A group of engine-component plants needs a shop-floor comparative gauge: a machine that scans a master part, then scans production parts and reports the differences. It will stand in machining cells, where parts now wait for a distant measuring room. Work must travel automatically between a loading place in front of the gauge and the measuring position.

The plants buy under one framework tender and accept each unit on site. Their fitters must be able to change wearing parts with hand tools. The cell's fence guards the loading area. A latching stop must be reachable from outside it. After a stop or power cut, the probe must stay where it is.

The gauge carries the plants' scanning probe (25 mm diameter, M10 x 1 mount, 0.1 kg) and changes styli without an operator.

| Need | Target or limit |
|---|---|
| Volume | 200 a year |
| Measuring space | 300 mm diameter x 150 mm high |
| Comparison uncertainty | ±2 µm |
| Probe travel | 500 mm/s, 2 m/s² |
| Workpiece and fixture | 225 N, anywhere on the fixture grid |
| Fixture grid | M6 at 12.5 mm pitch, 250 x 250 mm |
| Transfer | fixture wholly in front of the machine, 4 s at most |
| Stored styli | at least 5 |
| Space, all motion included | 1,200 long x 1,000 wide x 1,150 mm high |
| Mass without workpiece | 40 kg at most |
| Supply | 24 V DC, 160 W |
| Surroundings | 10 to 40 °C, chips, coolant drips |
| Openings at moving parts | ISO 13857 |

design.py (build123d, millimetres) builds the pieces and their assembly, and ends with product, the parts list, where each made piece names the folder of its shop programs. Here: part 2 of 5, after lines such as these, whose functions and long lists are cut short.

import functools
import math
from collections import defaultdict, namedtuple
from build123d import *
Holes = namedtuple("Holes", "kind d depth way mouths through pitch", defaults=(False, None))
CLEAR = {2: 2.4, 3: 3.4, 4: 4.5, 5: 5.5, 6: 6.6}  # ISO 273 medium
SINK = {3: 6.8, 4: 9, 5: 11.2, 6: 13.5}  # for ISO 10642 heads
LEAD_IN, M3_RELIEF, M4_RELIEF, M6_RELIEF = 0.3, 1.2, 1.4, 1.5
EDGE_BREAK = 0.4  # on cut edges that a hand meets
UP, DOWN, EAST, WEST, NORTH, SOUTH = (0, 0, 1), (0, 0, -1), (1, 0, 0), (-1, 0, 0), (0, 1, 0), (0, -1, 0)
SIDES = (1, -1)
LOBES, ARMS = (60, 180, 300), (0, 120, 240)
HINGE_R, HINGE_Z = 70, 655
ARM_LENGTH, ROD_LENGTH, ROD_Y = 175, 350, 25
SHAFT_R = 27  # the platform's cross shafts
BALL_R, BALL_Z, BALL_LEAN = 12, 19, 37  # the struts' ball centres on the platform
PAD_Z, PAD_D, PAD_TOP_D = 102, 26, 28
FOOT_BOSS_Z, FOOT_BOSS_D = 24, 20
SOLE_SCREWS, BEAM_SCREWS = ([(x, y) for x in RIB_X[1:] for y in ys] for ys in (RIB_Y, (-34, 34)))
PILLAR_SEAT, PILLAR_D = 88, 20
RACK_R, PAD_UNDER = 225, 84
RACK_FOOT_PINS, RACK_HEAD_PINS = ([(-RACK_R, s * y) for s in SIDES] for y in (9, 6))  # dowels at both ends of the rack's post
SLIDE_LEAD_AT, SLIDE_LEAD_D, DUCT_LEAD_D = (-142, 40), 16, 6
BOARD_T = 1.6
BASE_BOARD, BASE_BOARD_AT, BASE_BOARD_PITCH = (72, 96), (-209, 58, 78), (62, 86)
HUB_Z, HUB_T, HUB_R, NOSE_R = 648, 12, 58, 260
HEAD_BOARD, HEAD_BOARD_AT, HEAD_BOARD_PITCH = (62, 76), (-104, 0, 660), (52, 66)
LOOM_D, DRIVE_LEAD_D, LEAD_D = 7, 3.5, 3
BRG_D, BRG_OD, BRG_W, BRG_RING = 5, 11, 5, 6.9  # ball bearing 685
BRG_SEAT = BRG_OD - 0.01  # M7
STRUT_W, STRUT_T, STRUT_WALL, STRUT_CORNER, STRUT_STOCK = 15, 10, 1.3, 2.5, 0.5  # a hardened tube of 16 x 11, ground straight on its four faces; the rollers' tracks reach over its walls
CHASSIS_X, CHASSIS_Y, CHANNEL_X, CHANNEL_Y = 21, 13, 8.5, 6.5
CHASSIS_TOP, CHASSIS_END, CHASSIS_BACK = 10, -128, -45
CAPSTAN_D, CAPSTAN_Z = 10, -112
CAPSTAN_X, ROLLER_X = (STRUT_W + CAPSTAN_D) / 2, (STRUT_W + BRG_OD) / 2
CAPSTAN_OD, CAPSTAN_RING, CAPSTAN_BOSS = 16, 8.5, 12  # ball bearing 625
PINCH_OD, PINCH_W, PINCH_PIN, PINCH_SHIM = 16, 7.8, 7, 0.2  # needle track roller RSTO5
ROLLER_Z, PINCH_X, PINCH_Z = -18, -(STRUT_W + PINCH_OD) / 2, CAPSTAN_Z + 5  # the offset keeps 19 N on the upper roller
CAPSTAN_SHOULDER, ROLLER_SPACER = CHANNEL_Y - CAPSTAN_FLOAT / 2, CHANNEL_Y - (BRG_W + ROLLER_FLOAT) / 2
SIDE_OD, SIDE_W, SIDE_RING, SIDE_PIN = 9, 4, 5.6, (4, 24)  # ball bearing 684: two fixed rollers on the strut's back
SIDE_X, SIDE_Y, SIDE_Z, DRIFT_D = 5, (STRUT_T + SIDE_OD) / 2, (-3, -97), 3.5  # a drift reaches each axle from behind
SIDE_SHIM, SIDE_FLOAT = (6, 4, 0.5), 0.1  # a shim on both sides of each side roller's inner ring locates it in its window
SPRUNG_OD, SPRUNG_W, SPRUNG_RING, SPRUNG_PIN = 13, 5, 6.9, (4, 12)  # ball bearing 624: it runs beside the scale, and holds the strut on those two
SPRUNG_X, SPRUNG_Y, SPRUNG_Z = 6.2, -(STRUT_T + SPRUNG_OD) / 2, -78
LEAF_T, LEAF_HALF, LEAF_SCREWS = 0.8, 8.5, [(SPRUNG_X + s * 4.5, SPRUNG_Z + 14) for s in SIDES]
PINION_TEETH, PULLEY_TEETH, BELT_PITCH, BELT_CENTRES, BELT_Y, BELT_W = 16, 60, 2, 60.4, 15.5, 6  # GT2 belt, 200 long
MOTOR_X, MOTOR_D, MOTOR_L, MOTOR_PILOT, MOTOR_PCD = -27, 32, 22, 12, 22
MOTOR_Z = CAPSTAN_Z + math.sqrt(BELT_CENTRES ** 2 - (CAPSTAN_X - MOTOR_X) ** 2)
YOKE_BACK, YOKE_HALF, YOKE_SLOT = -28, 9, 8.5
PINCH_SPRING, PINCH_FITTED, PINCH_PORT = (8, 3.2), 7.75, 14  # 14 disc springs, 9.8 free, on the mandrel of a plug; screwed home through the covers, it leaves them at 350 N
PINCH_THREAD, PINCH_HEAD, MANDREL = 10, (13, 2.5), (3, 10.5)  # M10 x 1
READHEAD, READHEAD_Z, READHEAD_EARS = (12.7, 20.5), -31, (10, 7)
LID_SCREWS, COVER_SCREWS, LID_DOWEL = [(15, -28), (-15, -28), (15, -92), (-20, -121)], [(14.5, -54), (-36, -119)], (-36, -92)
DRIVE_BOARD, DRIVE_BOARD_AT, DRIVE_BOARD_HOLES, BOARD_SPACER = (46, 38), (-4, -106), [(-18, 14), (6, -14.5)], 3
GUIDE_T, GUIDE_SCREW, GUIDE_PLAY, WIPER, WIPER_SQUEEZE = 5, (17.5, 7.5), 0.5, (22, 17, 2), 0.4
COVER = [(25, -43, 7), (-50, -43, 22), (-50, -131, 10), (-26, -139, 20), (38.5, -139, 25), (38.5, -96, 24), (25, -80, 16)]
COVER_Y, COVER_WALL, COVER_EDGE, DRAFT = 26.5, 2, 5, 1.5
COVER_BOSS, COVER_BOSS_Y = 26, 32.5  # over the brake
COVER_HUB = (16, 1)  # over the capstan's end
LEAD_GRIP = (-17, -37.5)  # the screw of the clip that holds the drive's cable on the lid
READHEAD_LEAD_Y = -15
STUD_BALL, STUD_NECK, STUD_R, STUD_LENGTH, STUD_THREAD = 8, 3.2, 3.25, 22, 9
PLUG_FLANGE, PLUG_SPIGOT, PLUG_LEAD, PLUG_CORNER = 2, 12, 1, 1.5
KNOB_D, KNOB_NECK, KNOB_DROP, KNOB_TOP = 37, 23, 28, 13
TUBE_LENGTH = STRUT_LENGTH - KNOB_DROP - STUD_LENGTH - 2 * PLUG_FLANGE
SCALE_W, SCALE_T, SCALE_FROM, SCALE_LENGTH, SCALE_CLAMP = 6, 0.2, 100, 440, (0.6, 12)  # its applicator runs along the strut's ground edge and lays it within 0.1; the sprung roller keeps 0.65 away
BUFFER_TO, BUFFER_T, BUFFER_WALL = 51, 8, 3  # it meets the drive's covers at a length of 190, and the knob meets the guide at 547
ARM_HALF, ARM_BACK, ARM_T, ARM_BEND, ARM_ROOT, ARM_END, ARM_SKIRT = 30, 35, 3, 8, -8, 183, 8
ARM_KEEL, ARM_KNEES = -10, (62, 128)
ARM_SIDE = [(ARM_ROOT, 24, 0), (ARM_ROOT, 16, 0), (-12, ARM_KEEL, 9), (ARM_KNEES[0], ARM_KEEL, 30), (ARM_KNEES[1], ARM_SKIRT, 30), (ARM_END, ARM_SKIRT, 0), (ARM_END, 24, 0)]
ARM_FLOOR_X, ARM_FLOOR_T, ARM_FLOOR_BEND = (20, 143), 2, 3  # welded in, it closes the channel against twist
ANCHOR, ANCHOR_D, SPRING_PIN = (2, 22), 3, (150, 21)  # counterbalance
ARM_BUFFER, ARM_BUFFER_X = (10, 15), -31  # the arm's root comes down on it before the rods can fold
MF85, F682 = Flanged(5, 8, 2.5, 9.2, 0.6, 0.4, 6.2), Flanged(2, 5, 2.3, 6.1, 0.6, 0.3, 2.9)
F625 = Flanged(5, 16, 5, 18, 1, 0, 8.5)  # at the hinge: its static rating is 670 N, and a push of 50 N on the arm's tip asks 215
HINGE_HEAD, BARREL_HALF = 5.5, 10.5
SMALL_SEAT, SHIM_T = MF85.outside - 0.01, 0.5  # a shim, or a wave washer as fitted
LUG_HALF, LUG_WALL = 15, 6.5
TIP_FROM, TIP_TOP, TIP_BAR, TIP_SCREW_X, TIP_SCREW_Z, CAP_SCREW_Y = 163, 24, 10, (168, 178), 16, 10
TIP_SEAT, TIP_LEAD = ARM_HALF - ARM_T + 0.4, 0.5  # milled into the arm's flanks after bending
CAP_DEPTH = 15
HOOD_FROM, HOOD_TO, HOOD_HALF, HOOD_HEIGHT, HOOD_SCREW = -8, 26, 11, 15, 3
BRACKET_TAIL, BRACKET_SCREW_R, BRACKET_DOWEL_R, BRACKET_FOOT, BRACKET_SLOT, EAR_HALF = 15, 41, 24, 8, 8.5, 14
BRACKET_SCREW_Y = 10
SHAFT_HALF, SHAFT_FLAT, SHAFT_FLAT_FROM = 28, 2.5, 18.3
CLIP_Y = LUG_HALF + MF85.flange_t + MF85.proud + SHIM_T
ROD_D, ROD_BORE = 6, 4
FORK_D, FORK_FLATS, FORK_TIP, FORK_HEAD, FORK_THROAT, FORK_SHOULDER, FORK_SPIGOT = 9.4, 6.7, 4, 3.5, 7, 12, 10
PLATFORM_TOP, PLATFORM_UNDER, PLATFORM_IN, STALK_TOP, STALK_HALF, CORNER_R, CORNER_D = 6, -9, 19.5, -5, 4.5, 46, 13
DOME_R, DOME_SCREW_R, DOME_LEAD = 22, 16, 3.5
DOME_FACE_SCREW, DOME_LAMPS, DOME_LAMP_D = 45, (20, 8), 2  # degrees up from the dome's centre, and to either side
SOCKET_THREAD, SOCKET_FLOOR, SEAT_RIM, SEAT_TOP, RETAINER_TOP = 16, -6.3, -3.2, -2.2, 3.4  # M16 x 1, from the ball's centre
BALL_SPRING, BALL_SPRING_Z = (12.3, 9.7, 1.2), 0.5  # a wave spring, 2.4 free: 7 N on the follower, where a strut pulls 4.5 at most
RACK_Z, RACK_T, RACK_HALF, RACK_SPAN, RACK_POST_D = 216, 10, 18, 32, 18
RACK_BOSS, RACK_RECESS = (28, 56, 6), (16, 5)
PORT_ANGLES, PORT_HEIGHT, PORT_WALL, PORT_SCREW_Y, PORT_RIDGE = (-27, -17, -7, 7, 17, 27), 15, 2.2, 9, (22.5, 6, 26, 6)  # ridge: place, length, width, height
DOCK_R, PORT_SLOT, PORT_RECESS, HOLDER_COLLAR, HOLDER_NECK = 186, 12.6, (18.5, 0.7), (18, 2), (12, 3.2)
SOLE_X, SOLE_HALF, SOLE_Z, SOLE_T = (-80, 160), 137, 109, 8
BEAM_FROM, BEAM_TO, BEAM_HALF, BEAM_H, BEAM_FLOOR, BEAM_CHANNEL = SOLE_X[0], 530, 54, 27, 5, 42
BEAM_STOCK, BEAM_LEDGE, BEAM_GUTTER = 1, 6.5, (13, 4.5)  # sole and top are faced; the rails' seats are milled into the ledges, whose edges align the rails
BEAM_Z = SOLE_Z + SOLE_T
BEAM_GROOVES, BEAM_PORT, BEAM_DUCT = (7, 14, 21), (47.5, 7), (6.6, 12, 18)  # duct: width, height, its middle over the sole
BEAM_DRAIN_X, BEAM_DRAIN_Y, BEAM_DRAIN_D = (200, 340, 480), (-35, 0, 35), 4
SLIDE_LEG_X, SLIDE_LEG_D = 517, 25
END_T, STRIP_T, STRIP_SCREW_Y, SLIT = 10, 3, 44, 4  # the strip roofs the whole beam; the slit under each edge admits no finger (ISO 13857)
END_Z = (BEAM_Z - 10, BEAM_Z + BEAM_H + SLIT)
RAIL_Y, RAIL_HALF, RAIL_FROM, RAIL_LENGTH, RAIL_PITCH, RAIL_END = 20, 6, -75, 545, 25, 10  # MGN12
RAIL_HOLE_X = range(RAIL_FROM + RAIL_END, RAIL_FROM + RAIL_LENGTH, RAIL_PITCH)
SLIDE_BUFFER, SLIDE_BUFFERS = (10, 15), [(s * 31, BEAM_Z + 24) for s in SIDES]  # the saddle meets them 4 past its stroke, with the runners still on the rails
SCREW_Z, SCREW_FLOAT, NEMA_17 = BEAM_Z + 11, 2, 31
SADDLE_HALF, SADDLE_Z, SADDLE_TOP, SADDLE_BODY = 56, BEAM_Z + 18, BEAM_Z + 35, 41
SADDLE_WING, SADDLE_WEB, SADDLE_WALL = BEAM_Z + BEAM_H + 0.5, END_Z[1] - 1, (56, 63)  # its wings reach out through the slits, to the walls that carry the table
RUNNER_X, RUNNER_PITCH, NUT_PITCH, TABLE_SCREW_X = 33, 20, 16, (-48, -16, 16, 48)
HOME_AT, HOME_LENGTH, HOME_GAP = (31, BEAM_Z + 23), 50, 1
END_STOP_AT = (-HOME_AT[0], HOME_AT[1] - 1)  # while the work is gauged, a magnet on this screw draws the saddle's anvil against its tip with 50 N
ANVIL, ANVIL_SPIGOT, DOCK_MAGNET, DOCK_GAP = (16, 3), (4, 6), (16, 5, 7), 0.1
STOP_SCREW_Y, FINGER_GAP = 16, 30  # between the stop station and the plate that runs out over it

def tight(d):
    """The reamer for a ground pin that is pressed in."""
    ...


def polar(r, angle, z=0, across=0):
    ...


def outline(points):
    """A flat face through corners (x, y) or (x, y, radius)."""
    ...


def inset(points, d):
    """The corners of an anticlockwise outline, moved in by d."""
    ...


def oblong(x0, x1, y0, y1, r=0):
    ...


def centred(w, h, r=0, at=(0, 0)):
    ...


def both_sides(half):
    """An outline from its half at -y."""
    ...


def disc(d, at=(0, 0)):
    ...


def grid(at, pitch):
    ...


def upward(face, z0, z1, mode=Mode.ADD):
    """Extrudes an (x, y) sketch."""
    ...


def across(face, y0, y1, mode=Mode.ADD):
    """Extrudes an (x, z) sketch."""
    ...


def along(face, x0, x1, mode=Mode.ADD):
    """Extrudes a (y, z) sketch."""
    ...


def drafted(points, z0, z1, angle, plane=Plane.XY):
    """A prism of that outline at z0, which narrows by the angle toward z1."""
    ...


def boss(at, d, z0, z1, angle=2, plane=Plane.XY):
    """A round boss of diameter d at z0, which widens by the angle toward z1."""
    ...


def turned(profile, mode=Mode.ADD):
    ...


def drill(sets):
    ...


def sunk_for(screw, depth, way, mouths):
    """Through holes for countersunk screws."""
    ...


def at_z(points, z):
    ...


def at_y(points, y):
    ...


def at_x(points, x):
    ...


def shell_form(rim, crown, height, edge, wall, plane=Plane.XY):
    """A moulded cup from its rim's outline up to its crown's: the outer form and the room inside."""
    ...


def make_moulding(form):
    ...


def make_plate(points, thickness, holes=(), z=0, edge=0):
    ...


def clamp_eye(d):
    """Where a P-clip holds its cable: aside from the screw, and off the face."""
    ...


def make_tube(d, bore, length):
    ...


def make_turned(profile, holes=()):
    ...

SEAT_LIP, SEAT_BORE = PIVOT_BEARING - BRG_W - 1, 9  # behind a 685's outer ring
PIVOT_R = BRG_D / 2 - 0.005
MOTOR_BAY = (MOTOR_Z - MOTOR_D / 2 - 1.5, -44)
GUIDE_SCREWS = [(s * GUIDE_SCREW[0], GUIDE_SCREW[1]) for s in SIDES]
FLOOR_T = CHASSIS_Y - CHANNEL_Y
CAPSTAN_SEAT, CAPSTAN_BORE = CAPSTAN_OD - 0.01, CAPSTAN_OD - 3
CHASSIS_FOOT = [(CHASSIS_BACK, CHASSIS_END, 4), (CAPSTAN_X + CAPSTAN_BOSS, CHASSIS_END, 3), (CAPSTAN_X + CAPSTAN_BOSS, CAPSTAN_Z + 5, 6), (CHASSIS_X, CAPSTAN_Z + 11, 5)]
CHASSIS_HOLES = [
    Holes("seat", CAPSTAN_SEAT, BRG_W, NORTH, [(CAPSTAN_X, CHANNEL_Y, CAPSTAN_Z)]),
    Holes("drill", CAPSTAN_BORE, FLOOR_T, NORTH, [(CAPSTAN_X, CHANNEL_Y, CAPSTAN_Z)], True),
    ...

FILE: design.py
def roller_window(width, length, at):
    return outline(centred(width + 2 * SIDE_SHIM[2] + SIDE_FLOAT, length, 2.25, at))


def make_drive_chassis():
    shoulder = MOTOR_Z + MOTOR_D / 2 + 2
    with BuildPart() as chassis:
        across(outline([(CHASSIS_X, CHASSIS_TOP), (-CHASSIS_X, CHASSIS_TOP), (-CHASSIS_X, shoulder, 3), (CHASSIS_BACK, shoulder, 18), *CHASSIS_FOOT]), -CHANNEL_Y, CHASSIS_Y)
        for room in (outline(oblong(-CHANNEL_X, CHANNEL_X, CHASSIS_END, CHASSIS_TOP)), outline(oblong(CHASSIS_BACK, 0, *MOTOR_BAY)),
                     outline(oblong(YOKE_BACK - 2.5, 0, PINCH_Z - YOKE_HALF - 0.05, PINCH_Z + YOKE_HALF + 0.05, 2.25)),
                     disc(BRG_OD + 1.5, (ROLLER_X, ROLLER_Z)), disc(CAPSTAN_OD + 1.5, (CAPSTAN_X, CAPSTAN_Z)), roller_window(SPRUNG_W, SPRUNG_OD + 3, (SPRUNG_X, SPRUNG_Z))):
            across(room, -CHANNEL_Y, CHANNEL_Y, Mode.SUBTRACT)
        for z in SIDE_Z:
            across(roller_window(SIDE_W, SIDE_OD + 4, (SIDE_X, z)), CHANNEL_Y, CHASSIS_Y, Mode.SUBTRACT)
        drill(CHASSIS_HOLES)
    return chassis.part


READHEAD_SCREWS = [(s * READHEAD_EARS[0], READHEAD_Z + READHEAD_EARS[1]) for s in SIDES]
DRIVE_CLAMP = Plane((LEAD_GRIP[0], -CHASSIS_Y, LEAD_GRIP[1]), x_dir=UP, z_dir=SOUTH).location
DRIVE_BOARD_SCREWS = [(DRIVE_BOARD_AT[0] + x, DRIVE_BOARD_AT[1] + z) for x, z in DRIVE_BOARD_HOLES]
LID_HOLES = [
    Holes("seat", CAPSTAN_SEAT, BRG_W, SOUTH, [(CAPSTAN_X, -CHANNEL_Y, CAPSTAN_Z)]),
    Holes("drill", CAPSTAN_BORE, FLOOR_T, SOUTH, [(CAPSTAN_X, -CHANNEL_Y, CAPSTAN_Z)], True),
    Holes("ream", BRG_D, FLOOR_T, SOUTH, [(ROLLER_X, -CHANNEL_Y, ROLLER_Z)], True),
    Holes("ream", 3, FLOOR_T, SOUTH, at_y([LID_DOWEL], -CHANNEL_Y), True),
    Holes("drill", CLEAR[3], FLOOR_T, SOUTH, at_y(COVER_SCREWS, -CHANNEL_Y), True),
    Holes("tap", 2, FLOOR_T, NORTH, at_y(READHEAD_SCREWS, -CHASSIS_Y), True),
    Holes("tap", 3, FLOOR_T, NORTH, at_y([*DRIVE_BOARD_SCREWS, *LEAF_SCREWS, LEAD_GRIP], -CHASSIS_Y), True),
    *sunk_for(3, FLOOR_T, NORTH, at_y(LID_SCREWS, -CHASSIS_Y))]
AXLE_GROOVE = centred(SPRUNG_PIN[1] + 3.2, SPRUNG_PIN[0] + 0.06, 2, (SPRUNG_X, SPRUNG_Z))
AXLE_FLOOR = SPRUNG_Y + SPRUNG_PIN[0] / 2 + 0.3  # the axle lies on it until the strut is in


def make_drive_lid():
    low, high, edge = *MOTOR_BAY, MOTOR_X + MOTOR_D / 2 + 1
    with BuildPart() as lid:
        across(outline([(CHASSIS_X, CHASSIS_TOP), (-CHASSIS_X, CHASSIS_TOP), (-CHASSIS_X, high), (edge, high, 4), (edge, low, 4), (CHASSIS_BACK, low), *CHASSIS_FOOT]), -CHASSIS_Y, -CHANNEL_Y)
        across(outline(centred(READHEAD[0] + 1.3, READHEAD[1] + 1.5, 2.25, (0, READHEAD_Z))), -CHASSIS_Y, -CHANNEL_Y, Mode.SUBTRACT)
        across(roller_window(SPRUNG_W, SPRUNG_OD + 3, (SPRUNG_X, SPRUNG_Z)), -CHASSIS_Y, -CHANNEL_Y, Mode.SUBTRACT)
        across(outline(AXLE_GROOVE), -CHASSIS_Y, AXLE_FLOOR, Mode.SUBTRACT)
        drill(LID_HOLES)
    return lid.part


LEAF_ROOT, LEAF_TIP, LEAF_GAP = LEAF_SCREWS[0][1], SPRUNG_Z - 3.5, SPRUNG_W / 2 + SIDE_SHIM[2] + 0.2
LEAF_SIDE = [(LEAF_GAP, SPRUNG_Z + 8, 3), (LEAF_GAP, LEAF_TIP, 1), (LEAF_HALF, LEAF_TIP, 1), (LEAF_HALF, LEAF_ROOT + 4, 2)]
LEAF = [(SPRUNG_X + s * x, z, r) for s in SIDES for x, z, r in LEAF_SIDE[::s]]


def make_roller_leaf():
    return make_plate(LEAF, LEAF_T, [Holes("drill", CLEAR[3], LEAF_T, UP, at_z(LEAF_SCREWS, 0), True)])


CAPSTAN_END, CAPSTAN_FLAT = BELT_Y + BELT_W + 1.5, 0.5
CAPSTAN = [(0, -CHANNEL_Y - BRG_W), (PIVOT_R - 0.3, -CHANNEL_Y - BRG_W), (PIVOT_R, 0.3 - CHANNEL_Y - BRG_W), (PIVOT_R, -CAPSTAN_SHOULDER), (BRG_RING / 2, -CAPSTAN_SHOULDER), (BRG_RING / 2, 0.5 - CHANNEL_Y),
           (CAPSTAN_D / 2, 0.5 - CHANNEL_Y), (CAPSTAN_D / 2, CHANNEL_Y - 0.5), (BRG_RING / 2, CHANNEL_Y - 0.5), (BRG_RING / 2, CAPSTAN_SHOULDER), (PIVOT_R, CAPSTAN_SHOULDER),
           (PIVOT_R, CAPSTAN_END - 0.3), (PIVOT_R - 0.3, CAPSTAN_END), (0, CAPSTAN_END)]


def make_capstan():
    with BuildPart() as capstan:
        turned(CAPSTAN)
        upward(outline(oblong(BRG_D / 2 - CAPSTAN_FLAT, BRG_D, -BRG_D, BRG_D)), BELT_Y, CAPSTAN_END, Mode.SUBTRACT)  # for the pulley's set screw
    return capstan.part


YOKE_Y = CHANNEL_Y - 0.05
YOKE_THROAT = PINCH_X - PINCH_OD / 2 - 1.3
YOKE_HOLES = [Holes("ream", tight(PINCH_PIN), 2 * YOKE_Y, NORTH, [(PINCH_X, -YOKE_Y, 0)], True), Holes("drill", MANDREL[0] + 0.3, YOKE_THROAT - YOKE_BACK, EAST, [(YOKE_BACK, 0, 0)], True)]


def make_pinch_yoke():
    front = -STRUT_W / 2 - 0.8
    with BuildPart() as yoke:
        upward(outline(both_sides([(YOKE_BACK, -YOKE_Y, 0), (front, -YOKE_Y, 0), (front, -YOKE_SLOT / 2, 0), (YOKE_THROAT, -YOKE_SLOT / 2, 2.1)])), -YOKE_HALF, YOKE_HALF)
        drill(YOKE_HOLES)
    return yoke.part


PINCH_SEAT = CHASSIS_BACK - YOKE_BACK + PINCH_FITTED  # from under the plug's head
MANDREL_TIP, PINCH_ROOT, PINCH_SLOT = PINCH_SEAT - MANDREL[1], PINCH_THREAD / 2 - 0.75, (1.5, 1.3)
SPRING_PLUG = [(0, MANDREL_TIP), (MANDREL[0] / 2 - LEAD_IN, MANDREL_TIP), (MANDREL[0] / 2, MANDREL_TIP + LEAD_IN), (MANDREL[0] / 2, PINCH_SEAT), (PINCH_ROOT, PINCH_SEAT), (PINCH_THREAD / 2, PINCH_SEAT + 0.75),
               (PINCH_THREAD / 2, -M6_RELIEF), (PINCH_ROOT, -M6_RELIEF), (PINCH_ROOT, 0), (PINCH_HEAD[0] / 2, 0), (PINCH_HEAD[0] / 2, PINCH_HEAD[1]), (0, PINCH_HEAD[1])]


def make_spring_plug():
    with BuildPart() as plug:
        turned(SPRING_PLUG)
        upward(outline(centred(2 * PINCH_HEAD[0], PINCH_SLOT[0])), PINCH_HEAD[1] - PINCH_SLOT[1], PINCH_HEAD[1], Mode.SUBTRACT)
    return plug.part


def make_spring(spring, length, hooks):
    """The room that a coil spring takes; hooks: the diameters of the pins that its two ends go round."""
    with BuildPart() as coil:
        add(make_tube(spring["outer"], spring["outer"] - 2 * spring["wire"], length))
        for d, end, way in zip(hooks, (0, length), SIDES):
            across(disc(d, (0, end + way * (d + spring["wire"]) / 2)), -spring["outer"], spring["outer"], Mode.SUBTRACT)
    return coil.part


GUIDE_HOLES = [Holes("drill", CLEAR[3], GUIDE_T, DOWN, at_z(GUIDE_SCREWS, GUIDE_T), True)]


def make_strut_guide():
    """Holds the wiper and leads the strut in; relieved on both sides, so that it clears the scale at either end of the chassis."""
    with BuildPart() as guide:
        upward(outline(centred(2 * CHASSIS_X, 2 * CHASSIS_Y, 3)), 0, GUIDE_T)
        upward(outline(centred(STRUT_W + GUIDE_PLAY, STRUT_T + GUIDE_PLAY, 1.1)), 0, GUIDE_T, Mode.SUBTRACT)
        upward(outline(centred(SCALE_W + 3, STRUT_T + 2, 1.25)), 0, GUIDE_T, Mode.SUBTRACT)
        upward(outline(centred(WIPER[0] + 0.2, WIPER[1] + 0.2, 3)), 0, WIPER[2], Mode.SUBTRACT)
        drill(GUIDE_HOLES)
    return guide.part


WIPER_OUTLINES = [centred(STRUT_W - WIPER_SQUEEZE, STRUT_T - WIPER_SQUEEZE, 0.8), centred(WIPER[0], WIPER[1], 3)]  # the felt only brushes the strut


def make_wiper():
    with BuildPart() as wiper:
        upward(outline(WIPER_OUTLINES[1]), 0, WIPER[2])
        upward(outline(WIPER_OUTLINES[0]), 0, WIPER[2], Mode.SUBTRACT)
    return wiper.part


def brake_boss(wall):
    """The boss on the board's cover, or with a wall the room inside it."""
    body = boss((MOTOR_X, MOTOR_Z), COVER_BOSS - 2 * wall, COVER_BOSS_Y - wall, COVER_Y - wall - 1, 5, Plane.XZ)
    return body.fillet(3 - wall, body.faces().sort_by(Axis.Y)[0].edges())


@functools.cache
def cover_form(side):
    """Side 1 covers the belt, side -1 the motor and the board."""
    face, plane, at = -side * COVER_Y, Plane.XZ, lambda y: -side * y
    outer, room = shell_form(COVER, inset(COVER, COVER_Y * math.tan(math.radians(DRAFT))), face, COVER_EDGE, COVER_WALL, plane)
    with BuildPart() as form:
        add(outer)
        add([boss(p, 6.8, at(CHASSIS_Y + COVER_WALL), at(COVER_Y + 1), DRAFT, plane) for p in COVER_SCREWS], mode=Mode.SUBTRACT)
        add(boss(*(((MOTOR_X, MOTOR_Z), COVER_BOSS) if side > 0 else ((CAPSTAN_X, CAPSTAN_Z), 34)), at(COVER_Y - 0.5), at(COVER_Y + 1), 30, plane), mode=Mode.SUBTRACT)
        add(brake_boss(0) if side < 0 else boss((CAPSTAN_X, CAPSTAN_Z), COVER_HUB[0], at(COVER_Y + COVER_HUB[1]), at(COVER_Y - 0.5), 30, plane))
    with BuildPart() as hollow:
        add(room)
        add([boss(p, 10, at(CHASSIS_Y), at(COVER_Y), DRAFT, plane) for p in COVER_SCREWS], mode=Mode.SUBTRACT)
        add([boss(p, CLEAR[3], at(CHASSIS_Y + COVER_WALL + 1), at(CHASSIS_Y - 1), 1, plane) for p in COVER_SCREWS])
        add(drafted(oblong(-CHASSIS_X - 1, CHASSIS_X + 1, -49, -40), 0, at(CHASSIS_Y + 0.3), 3, plane))
        add(drafted(oblong(-CHANNEL_X - 1, CHANNEL_X + 1, -142, -134), 0, at(CHANNEL_Y), 3, plane))
        add(drafted(centred(4 * COVER_WALL, PINCH_PORT, 0, (COVER[1][0], PINCH_Z)), 0, at(PINCH_PORT / 2), 3, plane))
        if side < 0:
            add(brake_boss(COVER_WALL))
            aside, up = clamp_eye(DRIVE_LEAD_D)
            for x, width, depth in ((LEAD_GRIP[0] - aside, 7, CHASSIS_Y + up + 2.5), (0, 4.5, 1.5 - READHEAD_LEAD_Y)):  # the leads of drive and readhead
                add(drafted(centred(width, 10, 0, (x, COVER[0][1] - 1)), 0, at(depth), 3, plane))
        else:  # closed over the pulley, which runs too near for slots (ISO 13857)
            add(boss((CAPSTAN_X, CAPSTAN_Z), COVER_HUB[0] - COVER_WALL, at(COVER_Y + COVER_HUB[1] - COVER_WALL), at(COVER_Y - COVER_WALL - 0.5), 30, plane))
    return form.part, hollow.part


def make_belt_cover():
    return make_moulding(cover_form(1))


def make_board_cover():
    return make_moulding(cover_form(-1))


def make_board(size, holes):
    return make_plate(centred(*size, 2), BOARD_T, [Holes("drill", 3.2, BOARD_T, UP, at_z(holes, 0), True)])


def make_drive_board():
    return make_board(DRIVE_BOARD, DRIVE_BOARD_HOLES)


def make_head_board():
    return make_board(HEAD_BOARD, grid((0, 0), HEAD_BOARD_PITCH))


def make_base_board():
    return make_board(BASE_BOARD, grid((0, 0), BASE_BOARD_PITCH))


def make_strut():
    with BuildPart() as strut:
        with BuildSketch():
            RectangleRounded(STRUT_W + 2 * STRUT_STOCK, STRUT_T + 2 * STRUT_STOCK, STRUT_CORNER)
            Rectangle(STRUT_W, STRUT_T, mode=Mode.INTERSECT)
            RectangleRounded(STRUT_W - 2 * STRUT_WALL, STRUT_T - 2 * STRUT_WALL, STRUT_CORNER - STRUT_STOCK - STRUT_WALL, mode=Mode.SUBTRACT)
        extrude(amount=TUBE_LENGTH)
    return strut.part


PLUG_HOLES = [Holes("tap", 4, PLUG_FLANGE + PLUG_SPIGOT, DOWN, [(0, 0, PLUG_SPIGOT)], True)]


def make_strut_plug():
    with BuildPart() as plug:
        upward(outline(centred(STRUT_W, STRUT_T, PLUG_CORNER)), -PLUG_FLANGE, 0)
        chamfer(plug.faces().sort_by(Axis.Z)[0].edges(), PLUG_LEAD)
        upward(outline(centred(STRUT_W - 2 * STRUT_WALL - 0.25, STRUT_T - 2 * STRUT_WALL - 0.25, 1)), 0, PLUG_SPIGOT)
        drill(PLUG_HOLES)
    return plug.part


BUFFER_HALF = [(STRUT_W / 2 - 1, -STRUT_T / 2 - BUFFER_WALL, 0.5), (STRUT_W / 2 + BUFFER_WALL, -STRUT_T / 2 - BUFFER_WALL, 3), (STRUT_W / 2 + BUFFER_WALL, STRUT_T / 2 + BUFFER_WALL, 3)], \
              [(STRUT_W / 2, STRUT_T / 2, 0.8), (STRUT_W / 2, -STRUT_T / 2, 0), (STRUT_W / 2 - 1, -STRUT_T / 2, 0)]
BUFFER = BUFFER_HALF[0] + [(-x, y, r) for x, y, r in BUFFER_HALF[0][::-1] + BUFFER_HALF[1][::-1]] + BUFFER_HALF[1]


def make_strut_buffer():
    """Open on the scale's side, so that it clips on after the strut is through its drive."""
    return make_plate(BUFFER, BUFFER_T)


def stud_profile(ball):
    return [(0, -ball / 2), (STUD_NECK / 2, math.sqrt(ball ** 2 - STUD_NECK ** 2) / 2, 0), (STUD_NECK / 2, 8), (STUD_R, 14), (STUD_R, STUD_LENGTH), (1.5, STUD_LENGTH), (1.5, STUD_LENGTH + M4_RELIEF),
            (2, STUD_LENGTH + M4_RELIEF), (2, STUD_LENGTH + STUD_THREAD - 0.5), (1.5, STUD_LENGTH + STUD_THREAD), (0, STUD_LENGTH + STUD_THREAD)]


STUD_HOLES = [Holes("drill", 2, 2 * STUD_R, EAST, [(-STUD_R, 0, STUD_LENGTH - 4)], True)]  # for a tommy bar


def make_ball_stud():
    return make_turned(stud_profile(STUD_BALL), STUD_HOLES)


KNOB_FLOOR = 5 - KNOB_DROP


def knob_form():
    r, neck = KNOB_D / 2, KNOB_NECK / 2
    with BuildPart() as outer:
        turned([(0, -KNOB_DROP), (neck - 1, -KNOB_DROP), (neck, -math.sqrt(r * r - neck * neck)), (math.sqrt(r * r - KNOB_TOP ** 2), KNOB_TOP, 0), (0, KNOB_TOP)])
    with BuildPart() as room:
        turned([(0, -KNOB_DROP), (2.2, -KNOB_DROP), (2.3, KNOB_FLOOR), (5.5, KNOB_FLOOR), (6, -14), (11.2, -3), (11.9, KNOB_TOP), (0, KNOB_TOP)])
    return outer.part, room.part


def make_knob():
    return make_moulding(knob_form())


# ---------------------------------------------------------------- constraint arms, platform and rack

ARM_INSIDE = ARM_HALF - ARM_T
TIP_SCREWS = [(x, TIP_SCREW_Z) for x in TIP_SCREW_X]
ARM_HOLES = [Holes("ream", tight(BRG_D), 2 * ARM_HALF, NORTH, at_y([(0, 0), SPRING_PIN], -ARM_HALF), True), Holes("ream", tight(HINGE_HEAD), ARM_T, NORTH, [(0, -ARM_HALF, 0)], True),
             *(h for s in SIDES for h in sunk_for(3, ARM_T, (0, -s, 0), at_y(TIP_SCREWS, s * ARM_HALF))),
             Holes("drill", CLEAR[3], ARM_T, DOWN, [(HOOD_SCREW, 0, ARM_BACK)], True)]


def make_arm():
    channel = lambda d: [(d - ARM_HALF, -20), (ARM_HALF - d, -20), (ARM_HALF - d, ARM_BACK - d, ARM_BEND + ARM_T - d), (d - ARM_HALF, ARM_BACK - d, ARM_BEND + ARM_T - d)]
    with BuildPart() as arm:
        along(outline(channel(0)), -20, ARM_END)
        along(outline(channel(ARM_T)), -20, ARM_END, Mode.SUBTRACT)
        across(outline([(ARM_ROOT, ARM_BACK + 1), *ARM_SIDE[1:-1], (ARM_END, ARM_BACK + 1)]), -ARM_HALF, ARM_HALF, Mode.INTERSECT)
        upward(outline(oblong(TIP_FROM - 4, ARM_END + 8, -TIP_SEAT, TIP_SEAT, 4)), ARM_SKIRT, TIP_TOP, Mode.SUBTRACT)
        drill(ARM_HOLES)
    return arm.part


ARM_SLOPE = math.atan2(ARM_SKIRT - ARM_KEEL, ARM_KNEES[1] - ARM_KNEES[0])


def make_arm_floor():
    """Flush with the lower edges of the arm's sides."""
    def face(t):
        shift = t * math.tan(ARM_SLOPE / 2)
        return [(ARM_FLOOR_X[0], ARM_KEEL + t), (ARM_KNEES[0] - shift, ARM_KEEL + t, ARM_FLOOR_BEND + ARM_FLOOR_T - t), (ARM_KNEES[1] - shift, ARM_SKIRT + t, ARM_FLOOR_BEND + t), (ARM_FLOOR_X[1], ARM_SKIRT + t)]
    with BuildPart() as floor:
        across(outline(face(0) + face(ARM_FLOOR_T)[::-1]), -ARM_INSIDE, ARM_INSIDE)
    return floor.part


HINGE_PIN = [(0, -ARM_HALF), (HINGE_HEAD / 2 - LEAD_IN, -ARM_HALF), (HINGE_HEAD / 2, LEAD_IN - ARM_HALF), (HINGE_HEAD / 2, -ARM_INSIDE - LEAD_IN), (PIVOT_R, -ARM_INSIDE),
             (PIVOT_R, ARM_HALF - LEAD_IN), (PIVOT_R - LEAD_IN, ARM_HALF), (0, ARM_HALF)]


def make_hinge_pin():
    """It slides through the near wall and both bearings; only its last 3 mm of travel press its head and its tip into the arm's two walls."""
    return make_turned(HINGE_PIN)


BRACKET_HALF, BRACKET_SOLE = ARM_INSIDE - F625.flange_t - SHIM_T, HUB_Z - HINGE_Z
BRACKET_SCREWS = [(BRACKET_SCREW_R - HINGE_R, s * BRACKET_SCREW_Y) for s in SIDES]
BRACKET_HOLES = [Holes("drill", CLEAR[4], BRACKET_FOOT, UP, at_z(BRACKET_SCREWS, BRACKET_SOLE), True),
                 Holes("ream", 4, BRACKET_FOOT, UP, [(BRACKET_DOWEL_R - HINGE_R, 0, BRACKET_SOLE)], True),
                 Holes("tap", 4, BRACKET_FOOT, UP, [(ARM_BUFFER_X, 0, BRACKET_SOLE)], True),
                 Holes("ream", F625.outside - 0.01, 2 * BRACKET_HALF, NORTH, [(0, -BRACKET_HALF, 0)], True),
                 Holes("ream", tight(ANCHOR_D), 2 * EAR_HALF, NORTH, at_y([ANCHOR], -EAR_HALF), True)]

def make_hinge_bracket():
    tail, back = BRACKET_TAIL - HINGE_R, -BARREL_HALF - 4
    with BuildPart() as bracket:
        upward(outline(both_sides([(tail, -6, 4), (tail + 18, -EAR_HALF, 10), (back, -EAR_HALF, 4.5), (back, -BRACKET_HALF, 2), (BARREL_HALF, -BRACKET_HALF, 2)])), BRACKET_SOLE, BRACKET_SOLE + BRACKET_FOOT)
        upward(outline(oblong(back, BARREL_HALF, -BRACKET_HALF, BRACKET_HALF, 2)), -BARREL_HALF, BARREL_HALF)
        upward(outline(oblong(ANCHOR[0] - 6, ANCHOR[0] + 5, -EAR_HALF, EAR_HALF)), BARREL_HALF, ANCHOR[1] + 4)
        upward(outline(oblong(-9, 2 * BARREL_HALF, -BRACKET_SLOT, BRACKET_SLOT, 4.5)), -BARREL_HALF, 2 * ANCHOR[1], Mode.SUBTRACT)
        drill(BRACKET_HOLES)
    return bracket.part


CAP_SCREWS = [(s * CAP_SCREW_Y, TIP_SCREW_Z + 2) for s in SIDES]
CAP_SCREW_SEAT = ARM_END - 7
TIP_HALF = TIP_SEAT - 0.05
TIP_HOLES = [Holes("flat", 6.5, CAP_SCREW_SEAT - TIP_FROM, EAST, at_x(CAP_SCREWS, TIP_FROM)), Holes("drill", CLEAR[3], ARM_END - TIP_FROM, EAST, at_x(CAP_SCREWS, TIP_FROM), True),
             Holes("ream", SMALL_SEAT, 2 * LUG_HALF, NORTH, [(ARM_LENGTH, -LUG_HALF, 0)], True),
             *(Holes("tap", 3, 8, (0, -s, 0), at_y(TIP_SCREWS, s * TIP_HALF)) for s in SIDES)]


TIP_SIDE = [(LUG_HALF, -LUG_WALL, 1), (LUG_HALF, TIP_BAR, 3.5), (TIP_HALF, TIP_BAR, 1), (TIP_HALF, TIP_TOP, 1)]
TIP = TIP_SIDE + [(-y, z, r) for y, z, r in TIP_SIDE[::-1]]


def make_tip_block():
    with BuildPart() as block:
        along(outline(TIP), TIP_FROM, ARM_END)
        chamfer(block.faces().sort_by(Axis.X)[0].edges(), TIP_LEAD)
        drill(TIP_HOLES)
    return block.part


TAPPING_PILOT = 2.3


def screw_bosses(room, places, height, plane=Plane.XY):
    """Stands bosses for 2.9 mm thread-forming screws in a moulding's room."""
    with BuildPart() as hollow:
        add(room)
        add([boss(p, 5.6, 0, height, 1, plane) for p in places], mode=Mode.SUBTRACT)
        add([boss(p, TAPPING_PILOT - 0.2, height - 3, 0, 0.5, plane) for p in places])
    return hollow.part


@functools.cache
def arm_cap_form():
    shape = lambda side, low, high, r: [(side - ARM_HALF, ARM_SKIRT + low, 5), (ARM_HALF - side, ARM_SKIRT + low, 5), (ARM_HALF - side, ARM_BACK - high, r), (side - ARM_HALF, ARM_BACK - high, r)]
    outer, room = shell_form(shape(0, -1, 0, ARM_BEND + ARM_T), shape(2, 0, 5, 10), CAP_DEPTH, 4.5, COVER_WALL, Plane.YZ)
    return outer, screw_bosses(room, CAP_SCREWS, CAP_DEPTH, Plane.YZ)


def make_arm_cap():
    return make_moulding(arm_cap_form())


@functools.cache
def hood_form():
    outer, room = shell_form(oblong(HOOD_FROM, HOOD_TO, -HOOD_HALF, HOOD_HALF, 7), oblong(HOOD_FROM + 1, HOOD_TO - 13, 2 - HOOD_HALF, HOOD_HALF - 2, 7.5), HOOD_HEIGHT, 6.5, COVER_WALL)
    return outer, screw_bosses(room, [(HOOD_SCREW, 0)], HOOD_HEIGHT)


def make_arm_hood():
    return make_moulding(hood_form())


CLIP_GROOVE = (4, 0.75)  # DIN 6799 4
SHAFT_SIDE = [(PIVOT_R, CLIP_Y), (CLIP_GROOVE[0] / 2, CLIP_Y), (CLIP_GROOVE[0] / 2, CLIP_Y + CLIP_GROOVE[1]), (PIVOT_R, CLIP_Y + CLIP_GROOVE[1]), (PIVOT_R, SHAFT_HALF - 0.3), (PIVOT_R - 0.3, SHAFT_HALF), (0, SHAFT_HALF)]
SHAFT = [(r, -z) for r, z in SHAFT_SIDE[::-1]] + SHAFT_SIDE
SHAFT_HOLES = [Holes("ream", F682.bore + 0.02, SHAFT_FLAT, WEST, [(SHAFT_FLAT / 2, 0, s * ROD_Y) for s in SIDES], True),
               *(Holes("drill", 1, SHAFT_HALF - ROD_Y - 0.5, (0, 0, -s), [(0, 0, s * SHAFT_HALF)]) for s in SIDES)]  # retaining compound wicks in through these, clear of the bearings


def make_cross_shaft():
    with BuildPart() as shaft:
        turned(SHAFT)
        for s in SIDES:
            for k in SIDES:
                across(outline(centred(2, 12, 0, (k * (SHAFT_FLAT / 2 + 1), s * (SHAFT_FLAT_FROM + 6)))), -BRG_D, BRG_D, Mode.SUBTRACT)
        drill(SHAFT_HOLES)
    return shaft.part


FORK_SLOT = FORK_FLATS - 2 * (F682.width - F682.flange_t)
FORK = [(0, -FORK_TIP), (FORK_D / 2 - 0.8, -FORK_TIP), (FORK_D / 2, 0.8 - FORK_TIP), (FORK_D / 2, FORK_HEAD), (ROD_D / 2, FORK_SHOULDER), (ROD_BORE / 2 - 0.07, FORK_SHOULDER),
        (ROD_BORE / 2 - 0.07, FORK_SHOULDER + FORK_SPIGOT - 0.4), (ROD_BORE / 2 - 0.47, FORK_SHOULDER + FORK_SPIGOT), (0, FORK_SHOULDER + FORK_SPIGOT)]
FORK_HOLES = [Holes("ream", F682.outside - 0.01, FORK_FLATS, WEST, [(FORK_FLATS / 2, 0, 0)], True)]


def make_rod_fork():
    """A flanged ball bearing sits in each cheek."""
    with BuildPart() as fork:
        turned(FORK)
        upward(outline(centred(FORK_FLATS, 2 * FORK_D)), -FORK_TIP, FORK_SHOULDER + FORK_SPIGOT, Mode.INTERSECT)
        upward(outline(centred(FORK_SLOT, 2 * FORK_D)), -FORK_TIP, FORK_THROAT, Mode.SUBTRACT)
        drill(FORK_HOLES)
    return fork.part


PIN_R, PIN_SEAT, PIN_HEAD, PIN_GROOVE = F682.bore / 2 - 0.002, FORK_FLATS / 2 + F682.flange_t + F682.proud, (3.2, 0.8), (1.5, 0.5)  # DIN 6799 1.5
PIN_CLIP, PIN_END = -PIN_SEAT - SHIM_T, -6
FORK_PIN = [(0, PIN_END), (PIN_R - 0.2, PIN_END), (PIN_R, PIN_END + 0.2), (PIN_R, PIN_CLIP - 0.4), (PIN_GROOVE[0] / 2, PIN_CLIP - 0.4), (PIN_GROOVE[0] / 2, PIN_CLIP - 0.4 + PIN_GROOVE[1]),
            (PIN_R, PIN_CLIP - 0.4 + PIN_GROOVE[1]), (PIN_R, PIN_SEAT), (PIN_HEAD[0] / 2, PIN_SEAT), (PIN_HEAD[0] / 2, PIN_SEAT + PIN_HEAD[1]), (0, PIN_SEAT + PIN_HEAD[1])]


def make_fork_pin():
    """It slips through the cross shaft and is bonded there; a wave washer behind its clip draws the fork's two bearings against its head, and leaves them no play."""
    return make_turned(FORK_PIN)


DOME_SCREWS = [polar(DOME_SCREW_R, a) for a in ARMS]
PLATFORM_T, DOME_SCREW_SEAT = PLATFORM_TOP - PLATFORM_UNDER, PLATFORM_TOP - 4
PLATFORM_HOLES = [
    Holes("tap", 10, PLATFORM_T, DOWN, [(0, 0, PLATFORM_TOP)], True, 1),
    Holes("drill", CLEAR[3], STALK_TOP - PLATFORM_UNDER, DOWN, [tuple(polar(CORNER_R, a, STALK_TOP)) for a in LOBES], True),
    Holes("drill", CLEAR[3], PLATFORM_T, DOWN, [(p.X, p.Y, PLATFORM_TOP) for p in DOME_SCREWS], True),
    Holes("flat", 6, DOME_SCREW_SEAT - PLATFORM_UNDER, UP, [(p.X, p.Y, PLATFORM_UNDER) for p in DOME_SCREWS]),
    *(Holes("ream", SMALL_SEAT, 2 * LUG_HALF, tuple(polar(1, a + 90)), [tuple(polar(SHAFT_R, a, 0, -LUG_HALF))], True) for a in ARMS)]


def make_platform():
    lug, edge = SHAFT_R + LUG_WALL, lambda t: (2 * PLATFORM_IN - t * math.sqrt(3), t)
    lugs = lambda a: [(*tuple(polar(r, a, 0, t))[:2], k) for r, t, k in ((PLATFORM_IN, -LUG_HALF, 2.5), (lug, -LUG_HALF, 1), (lug, LUG_HALF, 1), (PLATFORM_IN, LUG_HALF, 2.5))]
    stalk = lambda a: [(*tuple(polar(r, a, 0, t))[:2], k) for r, t, k in ((*edge(STALK_HALF), 2.5), (CORNER_R + STALK_HALF, STALK_HALF, 4), (CORNER_R + STALK_HALF, -STALK_HALF, 4))]
    flip = lambda a: [(*tuple(polar(edge(STALK_HALF)[0], a, 0, -STALK_HALF))[:2], 2.5)]
    with BuildPart() as platform:
        upward(outline([p for a in ARMS for p in lugs(a) + flip(a + 60) + stalk(a + 60)[::-1]]), PLATFORM_UNDER, STALK_TOP)
        upward(outline([p for a in ARMS for p in lugs(a) + [(*tuple(polar(2 * PLATFORM_IN, a + 60))[:2], 6)]]), STALK_TOP, PLATFORM_TOP)
        drill(PLATFORM_HOLES)
    return platform.part


CORNER_SUNK = 4.5
CORNER = [(0, 0), (math.sqrt(CORNER_D ** 2 / 4 - CORNER_SUNK ** 2), 0), (0, CORNER_SUNK + CORNER_D / 2, CORNER_SUNK)]
CORNER_HOLES = [Holes("tap", 3, 7, UP, [(0, 0, 0)])]


def make_corner_piece():
    return make_turned(CORNER, CORNER_HOLES)


DOME_CENTRE = BALL_Z - BALL_R / math.tan(math.radians(BALL_LEAN))
DOME = [(0, PLATFORM_TOP), (math.sqrt(DOME_R ** 2 - (PLATFORM_TOP - DOME_CENTRE) ** 2), PLATFORM_TOP), (0, DOME_CENTRE + DOME_R, DOME_CENTRE)]
SOCKETS = [Rot(0, 0, a) * Pos(BALL_R, 0, BALL_Z) * Rot(0, BALL_LEAN, 0) for a in LOBES]
SOCKET_MOUTH, SOCKET_TAPPED = 2.1, 6.9  # the tap goes 1.6 pitches past the retainer
DOME_FACE, *DOME_WINDOWS = (Pos(0, 0, DOME_CENTRE) * Rot(0, 0, aside) * Rot(0, 90 - up, 0) * Pos(0, 0, DOME_R) for up, aside in ((DOME_FACE_SCREW, 0), *((DOME_LAMPS[0], s * DOME_LAMPS[1]) for s in SIDES)))
DOME_HOLES = [Holes("drill", DOME_LEAD, DOME_CENTRE + DOME_R - PLATFORM_TOP, UP, [(0, 0, PLATFORM_TOP)], True), Holes("tap", 3, 6, UP, [(p.X, p.Y, PLATFORM_TOP) for p in DOME_SCREWS]),
              *(Holes(kind, d, depth, tuple((Vector(0, 0, DOME_CENTRE) - place.position).normalized()), [tuple(place.position)])
                for kind, d, depth, place in (("tap", 3, 6.8, DOME_FACE), ("sink", SINK[3], 0, DOME_FACE), *(("drill", DOME_LAMP_D, 1, window) for window in DOME_WINDOWS)))]


def make_dome():
    with BuildPart() as dome:
        turned(DOME)
        drill(DOME_HOLES)
        for socket in SOCKETS:
            with Locations(socket * Pos(0, 0, SOCKET_MOUTH)):
                Cylinder(SOCKET_THREAD / 2, SOCKET_TAPPED, align=(Align.CENTER, Align.CENTER, Align.MAX), mode=Mode.SUBTRACT)
                Cylinder(SOCKET_THREAD / 2 - 0.5, SOCKET_MOUTH - SOCKET_FLOOR, align=(Align.CENTER, Align.CENTER, Align.MAX), mode=Mode.SUBTRACT)
    return dome.part


SEAT_APEX, SEAT_R, SEAT_HOLE = -STUD_BALL / math.sqrt(2), SOCKET_THREAD / 2 - 0.55, 3  # a cone of 90 deg bears the ball
FOLLOWER_FOOT, FOLLOWER_TOP, FOLLOWER_R, FOLLOWER_NECK = -0.8, 2, 6.2, 4.6
BALL_SEAT = [(SEAT_HOLE / 2, SOCKET_FLOOR), (SEAT_R, SOCKET_FLOOR), (SEAT_R, SEAT_RIM), (FOLLOWER_R, SEAT_RIM), (FOLLOWER_R, SEAT_TOP), (SEAT_TOP - SEAT_APEX, SEAT_TOP), (SEAT_HOLE / 2, SEAT_APEX + SEAT_HOLE / 2)]
FOLLOWER_CONE = lambda z: (STUD_BALL / 2 - z * math.sin(math.radians(24))) / math.cos(math.radians(24))
FOLLOWER = [(FOLLOWER_CONE(0.6), FOLLOWER_FOOT), (FOLLOWER_R, FOLLOWER_FOOT), (FOLLOWER_R, BALL_SPRING_Z), (FOLLOWER_NECK, BALL_SPRING_Z), (FOLLOWER_NECK, FOLLOWER_TOP),
            (FOLLOWER_CONE(FOLLOWER_TOP), FOLLOWER_TOP), (FOLLOWER_CONE(0.6), 0.6)]
RETAINER_R, RETAINER_LIP, RETAINER_THROAT = SOCKET_THREAD / 2, BALL_SPRING_Z + BALL_SPRING[2], 2 * FOLLOWER_NECK + 0.4  # it is screwed home on the seat's rim
RETAINER = [(FOLLOWER_R + 0.1, SEAT_RIM), (RETAINER_R - 0.6, SEAT_RIM), (RETAINER_R, SEAT_RIM + 0.6), (RETAINER_R, RETAINER_TOP), (RETAINER_THROAT / 2, RETAINER_TOP),
            (RETAINER_THROAT / 2, RETAINER_LIP), (FOLLOWER_R + 0.1, RETAINER_LIP)]
RETAINER_SLOT = (1.5, 0.8)


def make_ball_seat():
    return make_turned(BALL_SEAT)


def make_ball_follower():
    return make_turned(FOLLOWER)


def make_ball_retainer():
    with BuildPart() as retainer:
        turned(RETAINER)
        upward(outline(centred(RETAINER_SLOT[0], 2 * SOCKET_THREAD)), RETAINER_TOP - RETAINER_SLOT[1], RETAINER_TOP, Mode.SUBTRACT)
    return retainer.part


RACK_POST_L = RACK_Z - PAD_Z
RACK_POST = [(0, 0), (PAD_D / 2 + 1, 0), (PAD_D / 2 + 1, 12), (RACK_POST_D / 2, 22), (RACK_POST_D / 2, RACK_POST_L), (0, RACK_POST_L)]
RACK_POST_HOLES = [Holes("tap", 5, 13, DOWN, [(0, 0, RACK_POST_L)]), Holes("tap", 6, 14, UP, [(0, 0, 0)]),
                   Holes("ream", tight(3), 6, DOWN, [(0, y, RACK_POST_L) for _, y in RACK_HEAD_PINS]), Holes("ream", 4, 6, UP, [(0, y, 0) for _, y in RACK_FOOT_PINS])]


def make_rack_post():
    return make_turned(RACK_POST, RACK_POST_HOLES)


PORTS = [Rot(0, 0, a) * Pos(-RACK_R, 0, 0) for a in PORT_ANGLES]
PORT_SCREWS = [(6, s * PORT_SCREW_Y) for s in SIDES]
RACK_TOP = RACK_T + RACK_BOSS[2]
RACK_HOLES = [Holes("drill", CLEAR[5], RACK_TOP, DOWN, [(-RACK_R, 0, RACK_TOP)], True), Holes("flat", *RACK_RECESS, DOWN, [(-RACK_R, 0, RACK_TOP)]), Holes("ream", 3, 5, UP, at_z(RACK_HEAD_PINS, 0)),
              Holes("tap", 3, 6, UP, [tuple((port * Pos(*p)).position) for port in PORTS for p in PORT_SCREWS])]


def make_rack_beam():
    with BuildPart() as beam:
        with BuildSketch():
            with BuildLine() as spine:
                CenterArc((0, 0), RACK_R, 183 - RACK_SPAN, 2 * RACK_SPAN - 6)
            SlotArc(spine.line.edges()[0], 2 * RACK_HALF)
        extrude(amount=RACK_T)
        upward(outline(centred(*RACK_BOSS[:2], 12, (-RACK_R, 0))), RACK_T, RACK_TOP)
        chamfer([edge for face in beam.faces().filter_by(Plane.XY) for edge in face.outer_wire().edges()], EDGE_BREAK)
        drill(RACK_HOLES)
    return beam.part


DOCK_X = RACK_R - DOCK_R
PORT_TIP = DOCK_X + HOLDER_COLLAR[0] / 2 + 2
PORT = both_sides([(-16, -17, 5), (PORT_TIP, -14.5, 3.8)])
PORT_FORK = both_sides([(DOCK_X - PORT_SLOT / 2, -PORT_SLOT / 2, 6.2), (PORT_TIP - 3, -PORT_SLOT / 2, 2), (PORT_TIP + 2, -PORT_SLOT / 2 - 2.5, 0)])


@functools.cache
def port_form():
    outer, room = shell_form(PORT, inset(PORT, PORT_HEIGHT * math.tan(math.radians(DRAFT))), PORT_HEIGHT, 3, PORT_WALL)
    (x, length, width, height), ceiling = PORT_RIDGE, PORT_HEIGHT - PORT_WALL
    with BuildPart() as form:
        add(outer)
        add(drafted(centred(length, width - 2, 2, (x, 0)), ceiling + 1, PORT_HEIGHT + height, DRAFT))
        add(boss((DOCK_X, 0), PORT_RECESS[0], PORT_HEIGHT - PORT_RECESS[1], PORT_HEIGHT + 1, 3), mode=Mode.SUBTRACT)
    with BuildPart() as hollow:
        add(room)
        add([boss(p, CLEAR[3], PORT_HEIGHT, ceiling - 1, 1) for p in PORT_SCREWS])
        add(drafted(centred(length - 4, width - 6, 0.9, (x, 0)), ceiling - 1, PORT_HEIGHT + height - 2, DRAFT))
        add(drafted(oblong(PORT_TIP - 6, PORT_TIP + 4, -HOLDER_COLLAR[0] / 2 - 1.5, HOLDER_COLLAR[0] / 2 + 1.5), 0, ceiling, 3))
        add(drafted(PORT_FORK, ceiling - 1, PORT_HEIGHT + 0.5, 1))
    return form.part, hollow.part


def make_rack_port():
    return make_moulding(port_form())


# ---------------------------------------------------------------- transfer slide and fixture

PILLAR = [(CLEAR[6] / 2, 0), (PILLAR_D / 2, 0), (PILLAR_D / 2, SOLE_Z - PILLAR_SEAT), (CLEAR[6] / 2, SOLE_Z - PILLAR_SEAT)]


def make_pillar():
    return make_turned(PILLAR)


SOLE = oblong(*SOLE_X, -SOLE_HALF, SOLE_HALF, 8)
SOLE_HOLES = [*sunk_for(6, SOLE_T, DOWN, at_z(SOLE_SCREWS, SOLE_T)), Holes("drill", CLEAR[6], SOLE_T, DOWN, at_z(BEAM_SCREWS, SOLE_T), True)]


def make_sole_plate():
    return make_plate(SOLE, SOLE_T, SOLE_HOLES, edge=EDGE_BREAK)


BEAM_BEVEL = BEAM_STOCK + EDGE_BREAK  # extruded on the channel's lips, deeper than the facing cut
BEAM_SIDE = [(BEAM_HALF, -BEAM_STOCK, 2.5), *((BEAM_HALF - d, z + k * 1.5, 0.5) for z in BEAM_GROOVES for k, d in ((-1, 0), (-0.8, 1.5), (0.8, 1.5), (1, 0))), (BEAM_HALF, BEAM_H + BEAM_STOCK, 2.5),
             (BEAM_CHANNEL + BEAM_BEVEL, BEAM_H + BEAM_STOCK, 0.5), (BEAM_CHANNEL, BEAM_H - EDGE_BREAK, 0.5), (BEAM_CHANNEL, BEAM_LEDGE, 1), (BEAM_GUTTER[0], BEAM_LEDGE, 0.5), (*BEAM_GUTTER, 0.5)]
BEAM_SECTION = BEAM_SIDE + [(-y, z, r) for y, z, r in BEAM_SIDE[::-1]]  # as extruded
BEAM_DUCTS = [centred(*BEAM_DUCT[:2], 1, (s * BEAM_PORT[0], BEAM_DUCT[2])) for s in SIDES]  # the stop button's lead runs in one
END_SCREWS = [(s * BEAM_PORT[0], BEAM_Z + BEAM_PORT[1]) for s in SIDES]
RAIL_SCREWS = [(x, s * RAIL_Y) for s in SIDES for x in RAIL_HOLE_X]
BEAM_DRAINS = [(x, y) for y in BEAM_DRAIN_Y for x in BEAM_DRAIN_X]
BEAM_HOLES = [*sunk_for(6, BEAM_LEDGE, DOWN, at_z(BEAM_SCREWS, BEAM_LEDGE)), *sunk_for(5, BEAM_GUTTER[1], DOWN, [(SLIDE_LEG_X, 0, BEAM_GUTTER[1])]),
              Holes("drill", BEAM_DRAIN_D, BEAM_LEDGE, DOWN, at_z(BEAM_DRAINS, BEAM_LEDGE), True),
              Holes("tap", 3, BEAM_FLOOR, DOWN, at_z(RAIL_SCREWS, BEAM_FLOOR), True),
              *(Holes("sink", d + 2 * LEAD_IN, 0, UP, at_z(places, 0)) for d, places in ((BEAM_DRAIN_D, BEAM_DRAINS), (3, RAIL_SCREWS))),  # where they come out of the sole
              *(Holes("tap", 4, 12, (s, 0, 0), [(x, y, z - BEAM_Z) for y, z in END_SCREWS]) for x, s in ((BEAM_FROM, 1), (BEAM_TO, -1)))]


def make_slide_beam():
    with BuildPart() as beam:
        along(outline(BEAM_SECTION), BEAM_FROM, BEAM_TO)
        for duct in BEAM_DUCTS:
            along(outline(duct), BEAM_FROM, BEAM_TO, Mode.SUBTRACT)
        along(outline(oblong(-2 * BEAM_HALF, 2 * BEAM_HALF, 0, BEAM_H)), BEAM_FROM, BEAM_TO, Mode.INTERSECT)
        along(outline(oblong(-RAIL_Y - RAIL_HALF, RAIL_Y + RAIL_HALF, BEAM_FLOOR, BEAM_H)), BEAM_FROM, BEAM_TO, Mode.SUBTRACT)
        drill(BEAM_HOLES)
    return beam.part


DUCT_AT = (BEAM_PORT[0], BEAM_Z + BEAM_DUCT[2])
SLIDE_MOTOR_SCREWS, STOP_SCREWS = grid((0, SCREW_Z), (NEMA_17, NEMA_17)), [(s * STOP_SCREW_Y, END_Z[0] + 14) for s in SIDES]
END_HOLES = [Holes("drill", CLEAR[4], END_T, EAST, at_x(END_SCREWS, 0), True), Holes("drill", DUCT_LEAD_D, END_T, EAST, at_x([DUCT_AT], 0), True), Holes("tap", 3, 6, DOWN, [(END_T / 2, s * STRIP_SCREW_Y, END_Z[1]) for s in SIDES])]
MOTOR_END_HOLES = END_HOLES + [Holes("ream", 22, END_T, WEST, [(END_T, 0, SCREW_Z)], True), Holes("flat", 6, 3.5, WEST, at_x(SLIDE_MOTOR_SCREWS, END_T)),
                               Holes("drill", CLEAR[3], END_T, WEST, at_x(SLIDE_MOTOR_SCREWS, END_T), True), Holes("tap", 8, END_T, WEST, at_x([HOME_AT], END_T), True, 1),
                               Holes("tap", 5, END_T, WEST, at_x([END_STOP_AT], END_T), True)]
OUTER_END_HOLES = END_HOLES + [Holes("seat", BRG_SEAT, BRG_W, EAST, [(0, 0, SCREW_Z)]), Holes("drill", SEAT_BORE, END_T, EAST, [(0, 0, SCREW_Z)], True),
                               Holes("flat", 8, 4.5, EAST, at_x(STOP_SCREWS, 0)), Holes("drill", CLEAR[4], END_T, EAST, at_x(STOP_SCREWS, 0), True),
                               Holes("tap", 4, END_T, EAST, at_x(SLIDE_BUFFERS, 0), True)]


def make_slide_end(holes):
    with BuildPart() as end:
        along(outline(oblong(-BEAM_HALF, BEAM_HALF, *END_Z, 3)), 0, END_T)
        drill(holes)
    return end.part


STRIP = oblong(BEAM_FROM - END_T, BEAM_TO + END_T, -BEAM_HALF, BEAM_HALF, 2)
STRIP_SCREWS = [(x, s * STRIP_SCREW_Y) for x in (BEAM_FROM - END_T / 2, BEAM_TO + END_T / 2) for s in SIDES]
STRIP_HOLES = sunk_for(3, STRIP_T, DOWN, at_z(STRIP_SCREWS, STRIP_T))


def make_cover_strip():
    return make_plate(STRIP, STRIP_T, STRIP_HOLES, edge=EDGE_BREAK)


SLIDE_LEG_L = BEAM_Z - FOOT_BOSS_Z
SLIDE_LEG = [(0, 0), (SLIDE_LEG_D / 2, 0), (SLIDE_LEG_D / 2, SLIDE_LEG_L), (0, SLIDE_LEG_L)]
SLIDE_LEG_HOLES = [Holes("tap", 10, 26, UP, [(0, 0, 0)]), Holes("tap", 5, 13, DOWN, [(0, 0, SLIDE_LEG_L)])]


def make_slide_leg():
    return make_turned(SLIDE_LEG, SLIDE_LEG_HOLES)


RUNNERS = [(k * RUNNER_X, s * RAIL_Y) for k in (-1, 1) for s in SIDES]
RUNNER_SCREWS = [p for at in RUNNERS for p in grid(at, (RUNNER_PITCH, RUNNER_PITCH))]
NUT_SCREWS, TABLE_SCREWS = [(0, s * NUT_PITCH / 2) for s in SIDES], [(x, s * sum(SADDLE_WALL) / 2) for s in SIDES for x in TABLE_SCREW_X]
SADDLE_SCREW_SEAT = SADDLE_Z + 5
SADDLE_HOLES = [Holes("flat", 6, SADDLE_WEB - SADDLE_SCREW_SEAT, DOWN, at_z(RUNNER_SCREWS + NUT_SCREWS, SADDLE_WEB)), Holes("drill", CLEAR[3], SADDLE_WEB - SADDLE_Z, DOWN, at_z(RUNNER_SCREWS + NUT_SCREWS, SADDLE_WEB), True),
                Holes("tap", 3, 9, DOWN, at_z(TABLE_SCREWS, SADDLE_TOP)), Holes("ream", ANVIL_SPIGOT[0], ANVIL_SPIGOT[1] + 1, EAST, at_x([END_STOP_AT], -SADDLE_HALF))]


def make_saddle():
    with BuildPart() as saddle:
        upward(outline(centred(2 * SADDLE_HALF, 2 * SADDLE_WALL[1])), SADDLE_Z, SADDLE_TOP)
        upward(outline(centred(2 * SADDLE_HALF, 2 * SADDLE_WALL[0])), SADDLE_WEB, SADDLE_TOP, Mode.SUBTRACT)
        for s in SIDES:
            along(outline(oblong(s * SADDLE_BODY, s * SADDLE_WALL[0], SADDLE_Z, SADDLE_WING)), -SADDLE_HALF, SADDLE_HALF, Mode.SUBTRACT)
        drill(SADDLE_HOLES)
    return saddle.part


ANVIL_R = ANVIL_SPIGOT[0] / 2 - 0.04  # bond line
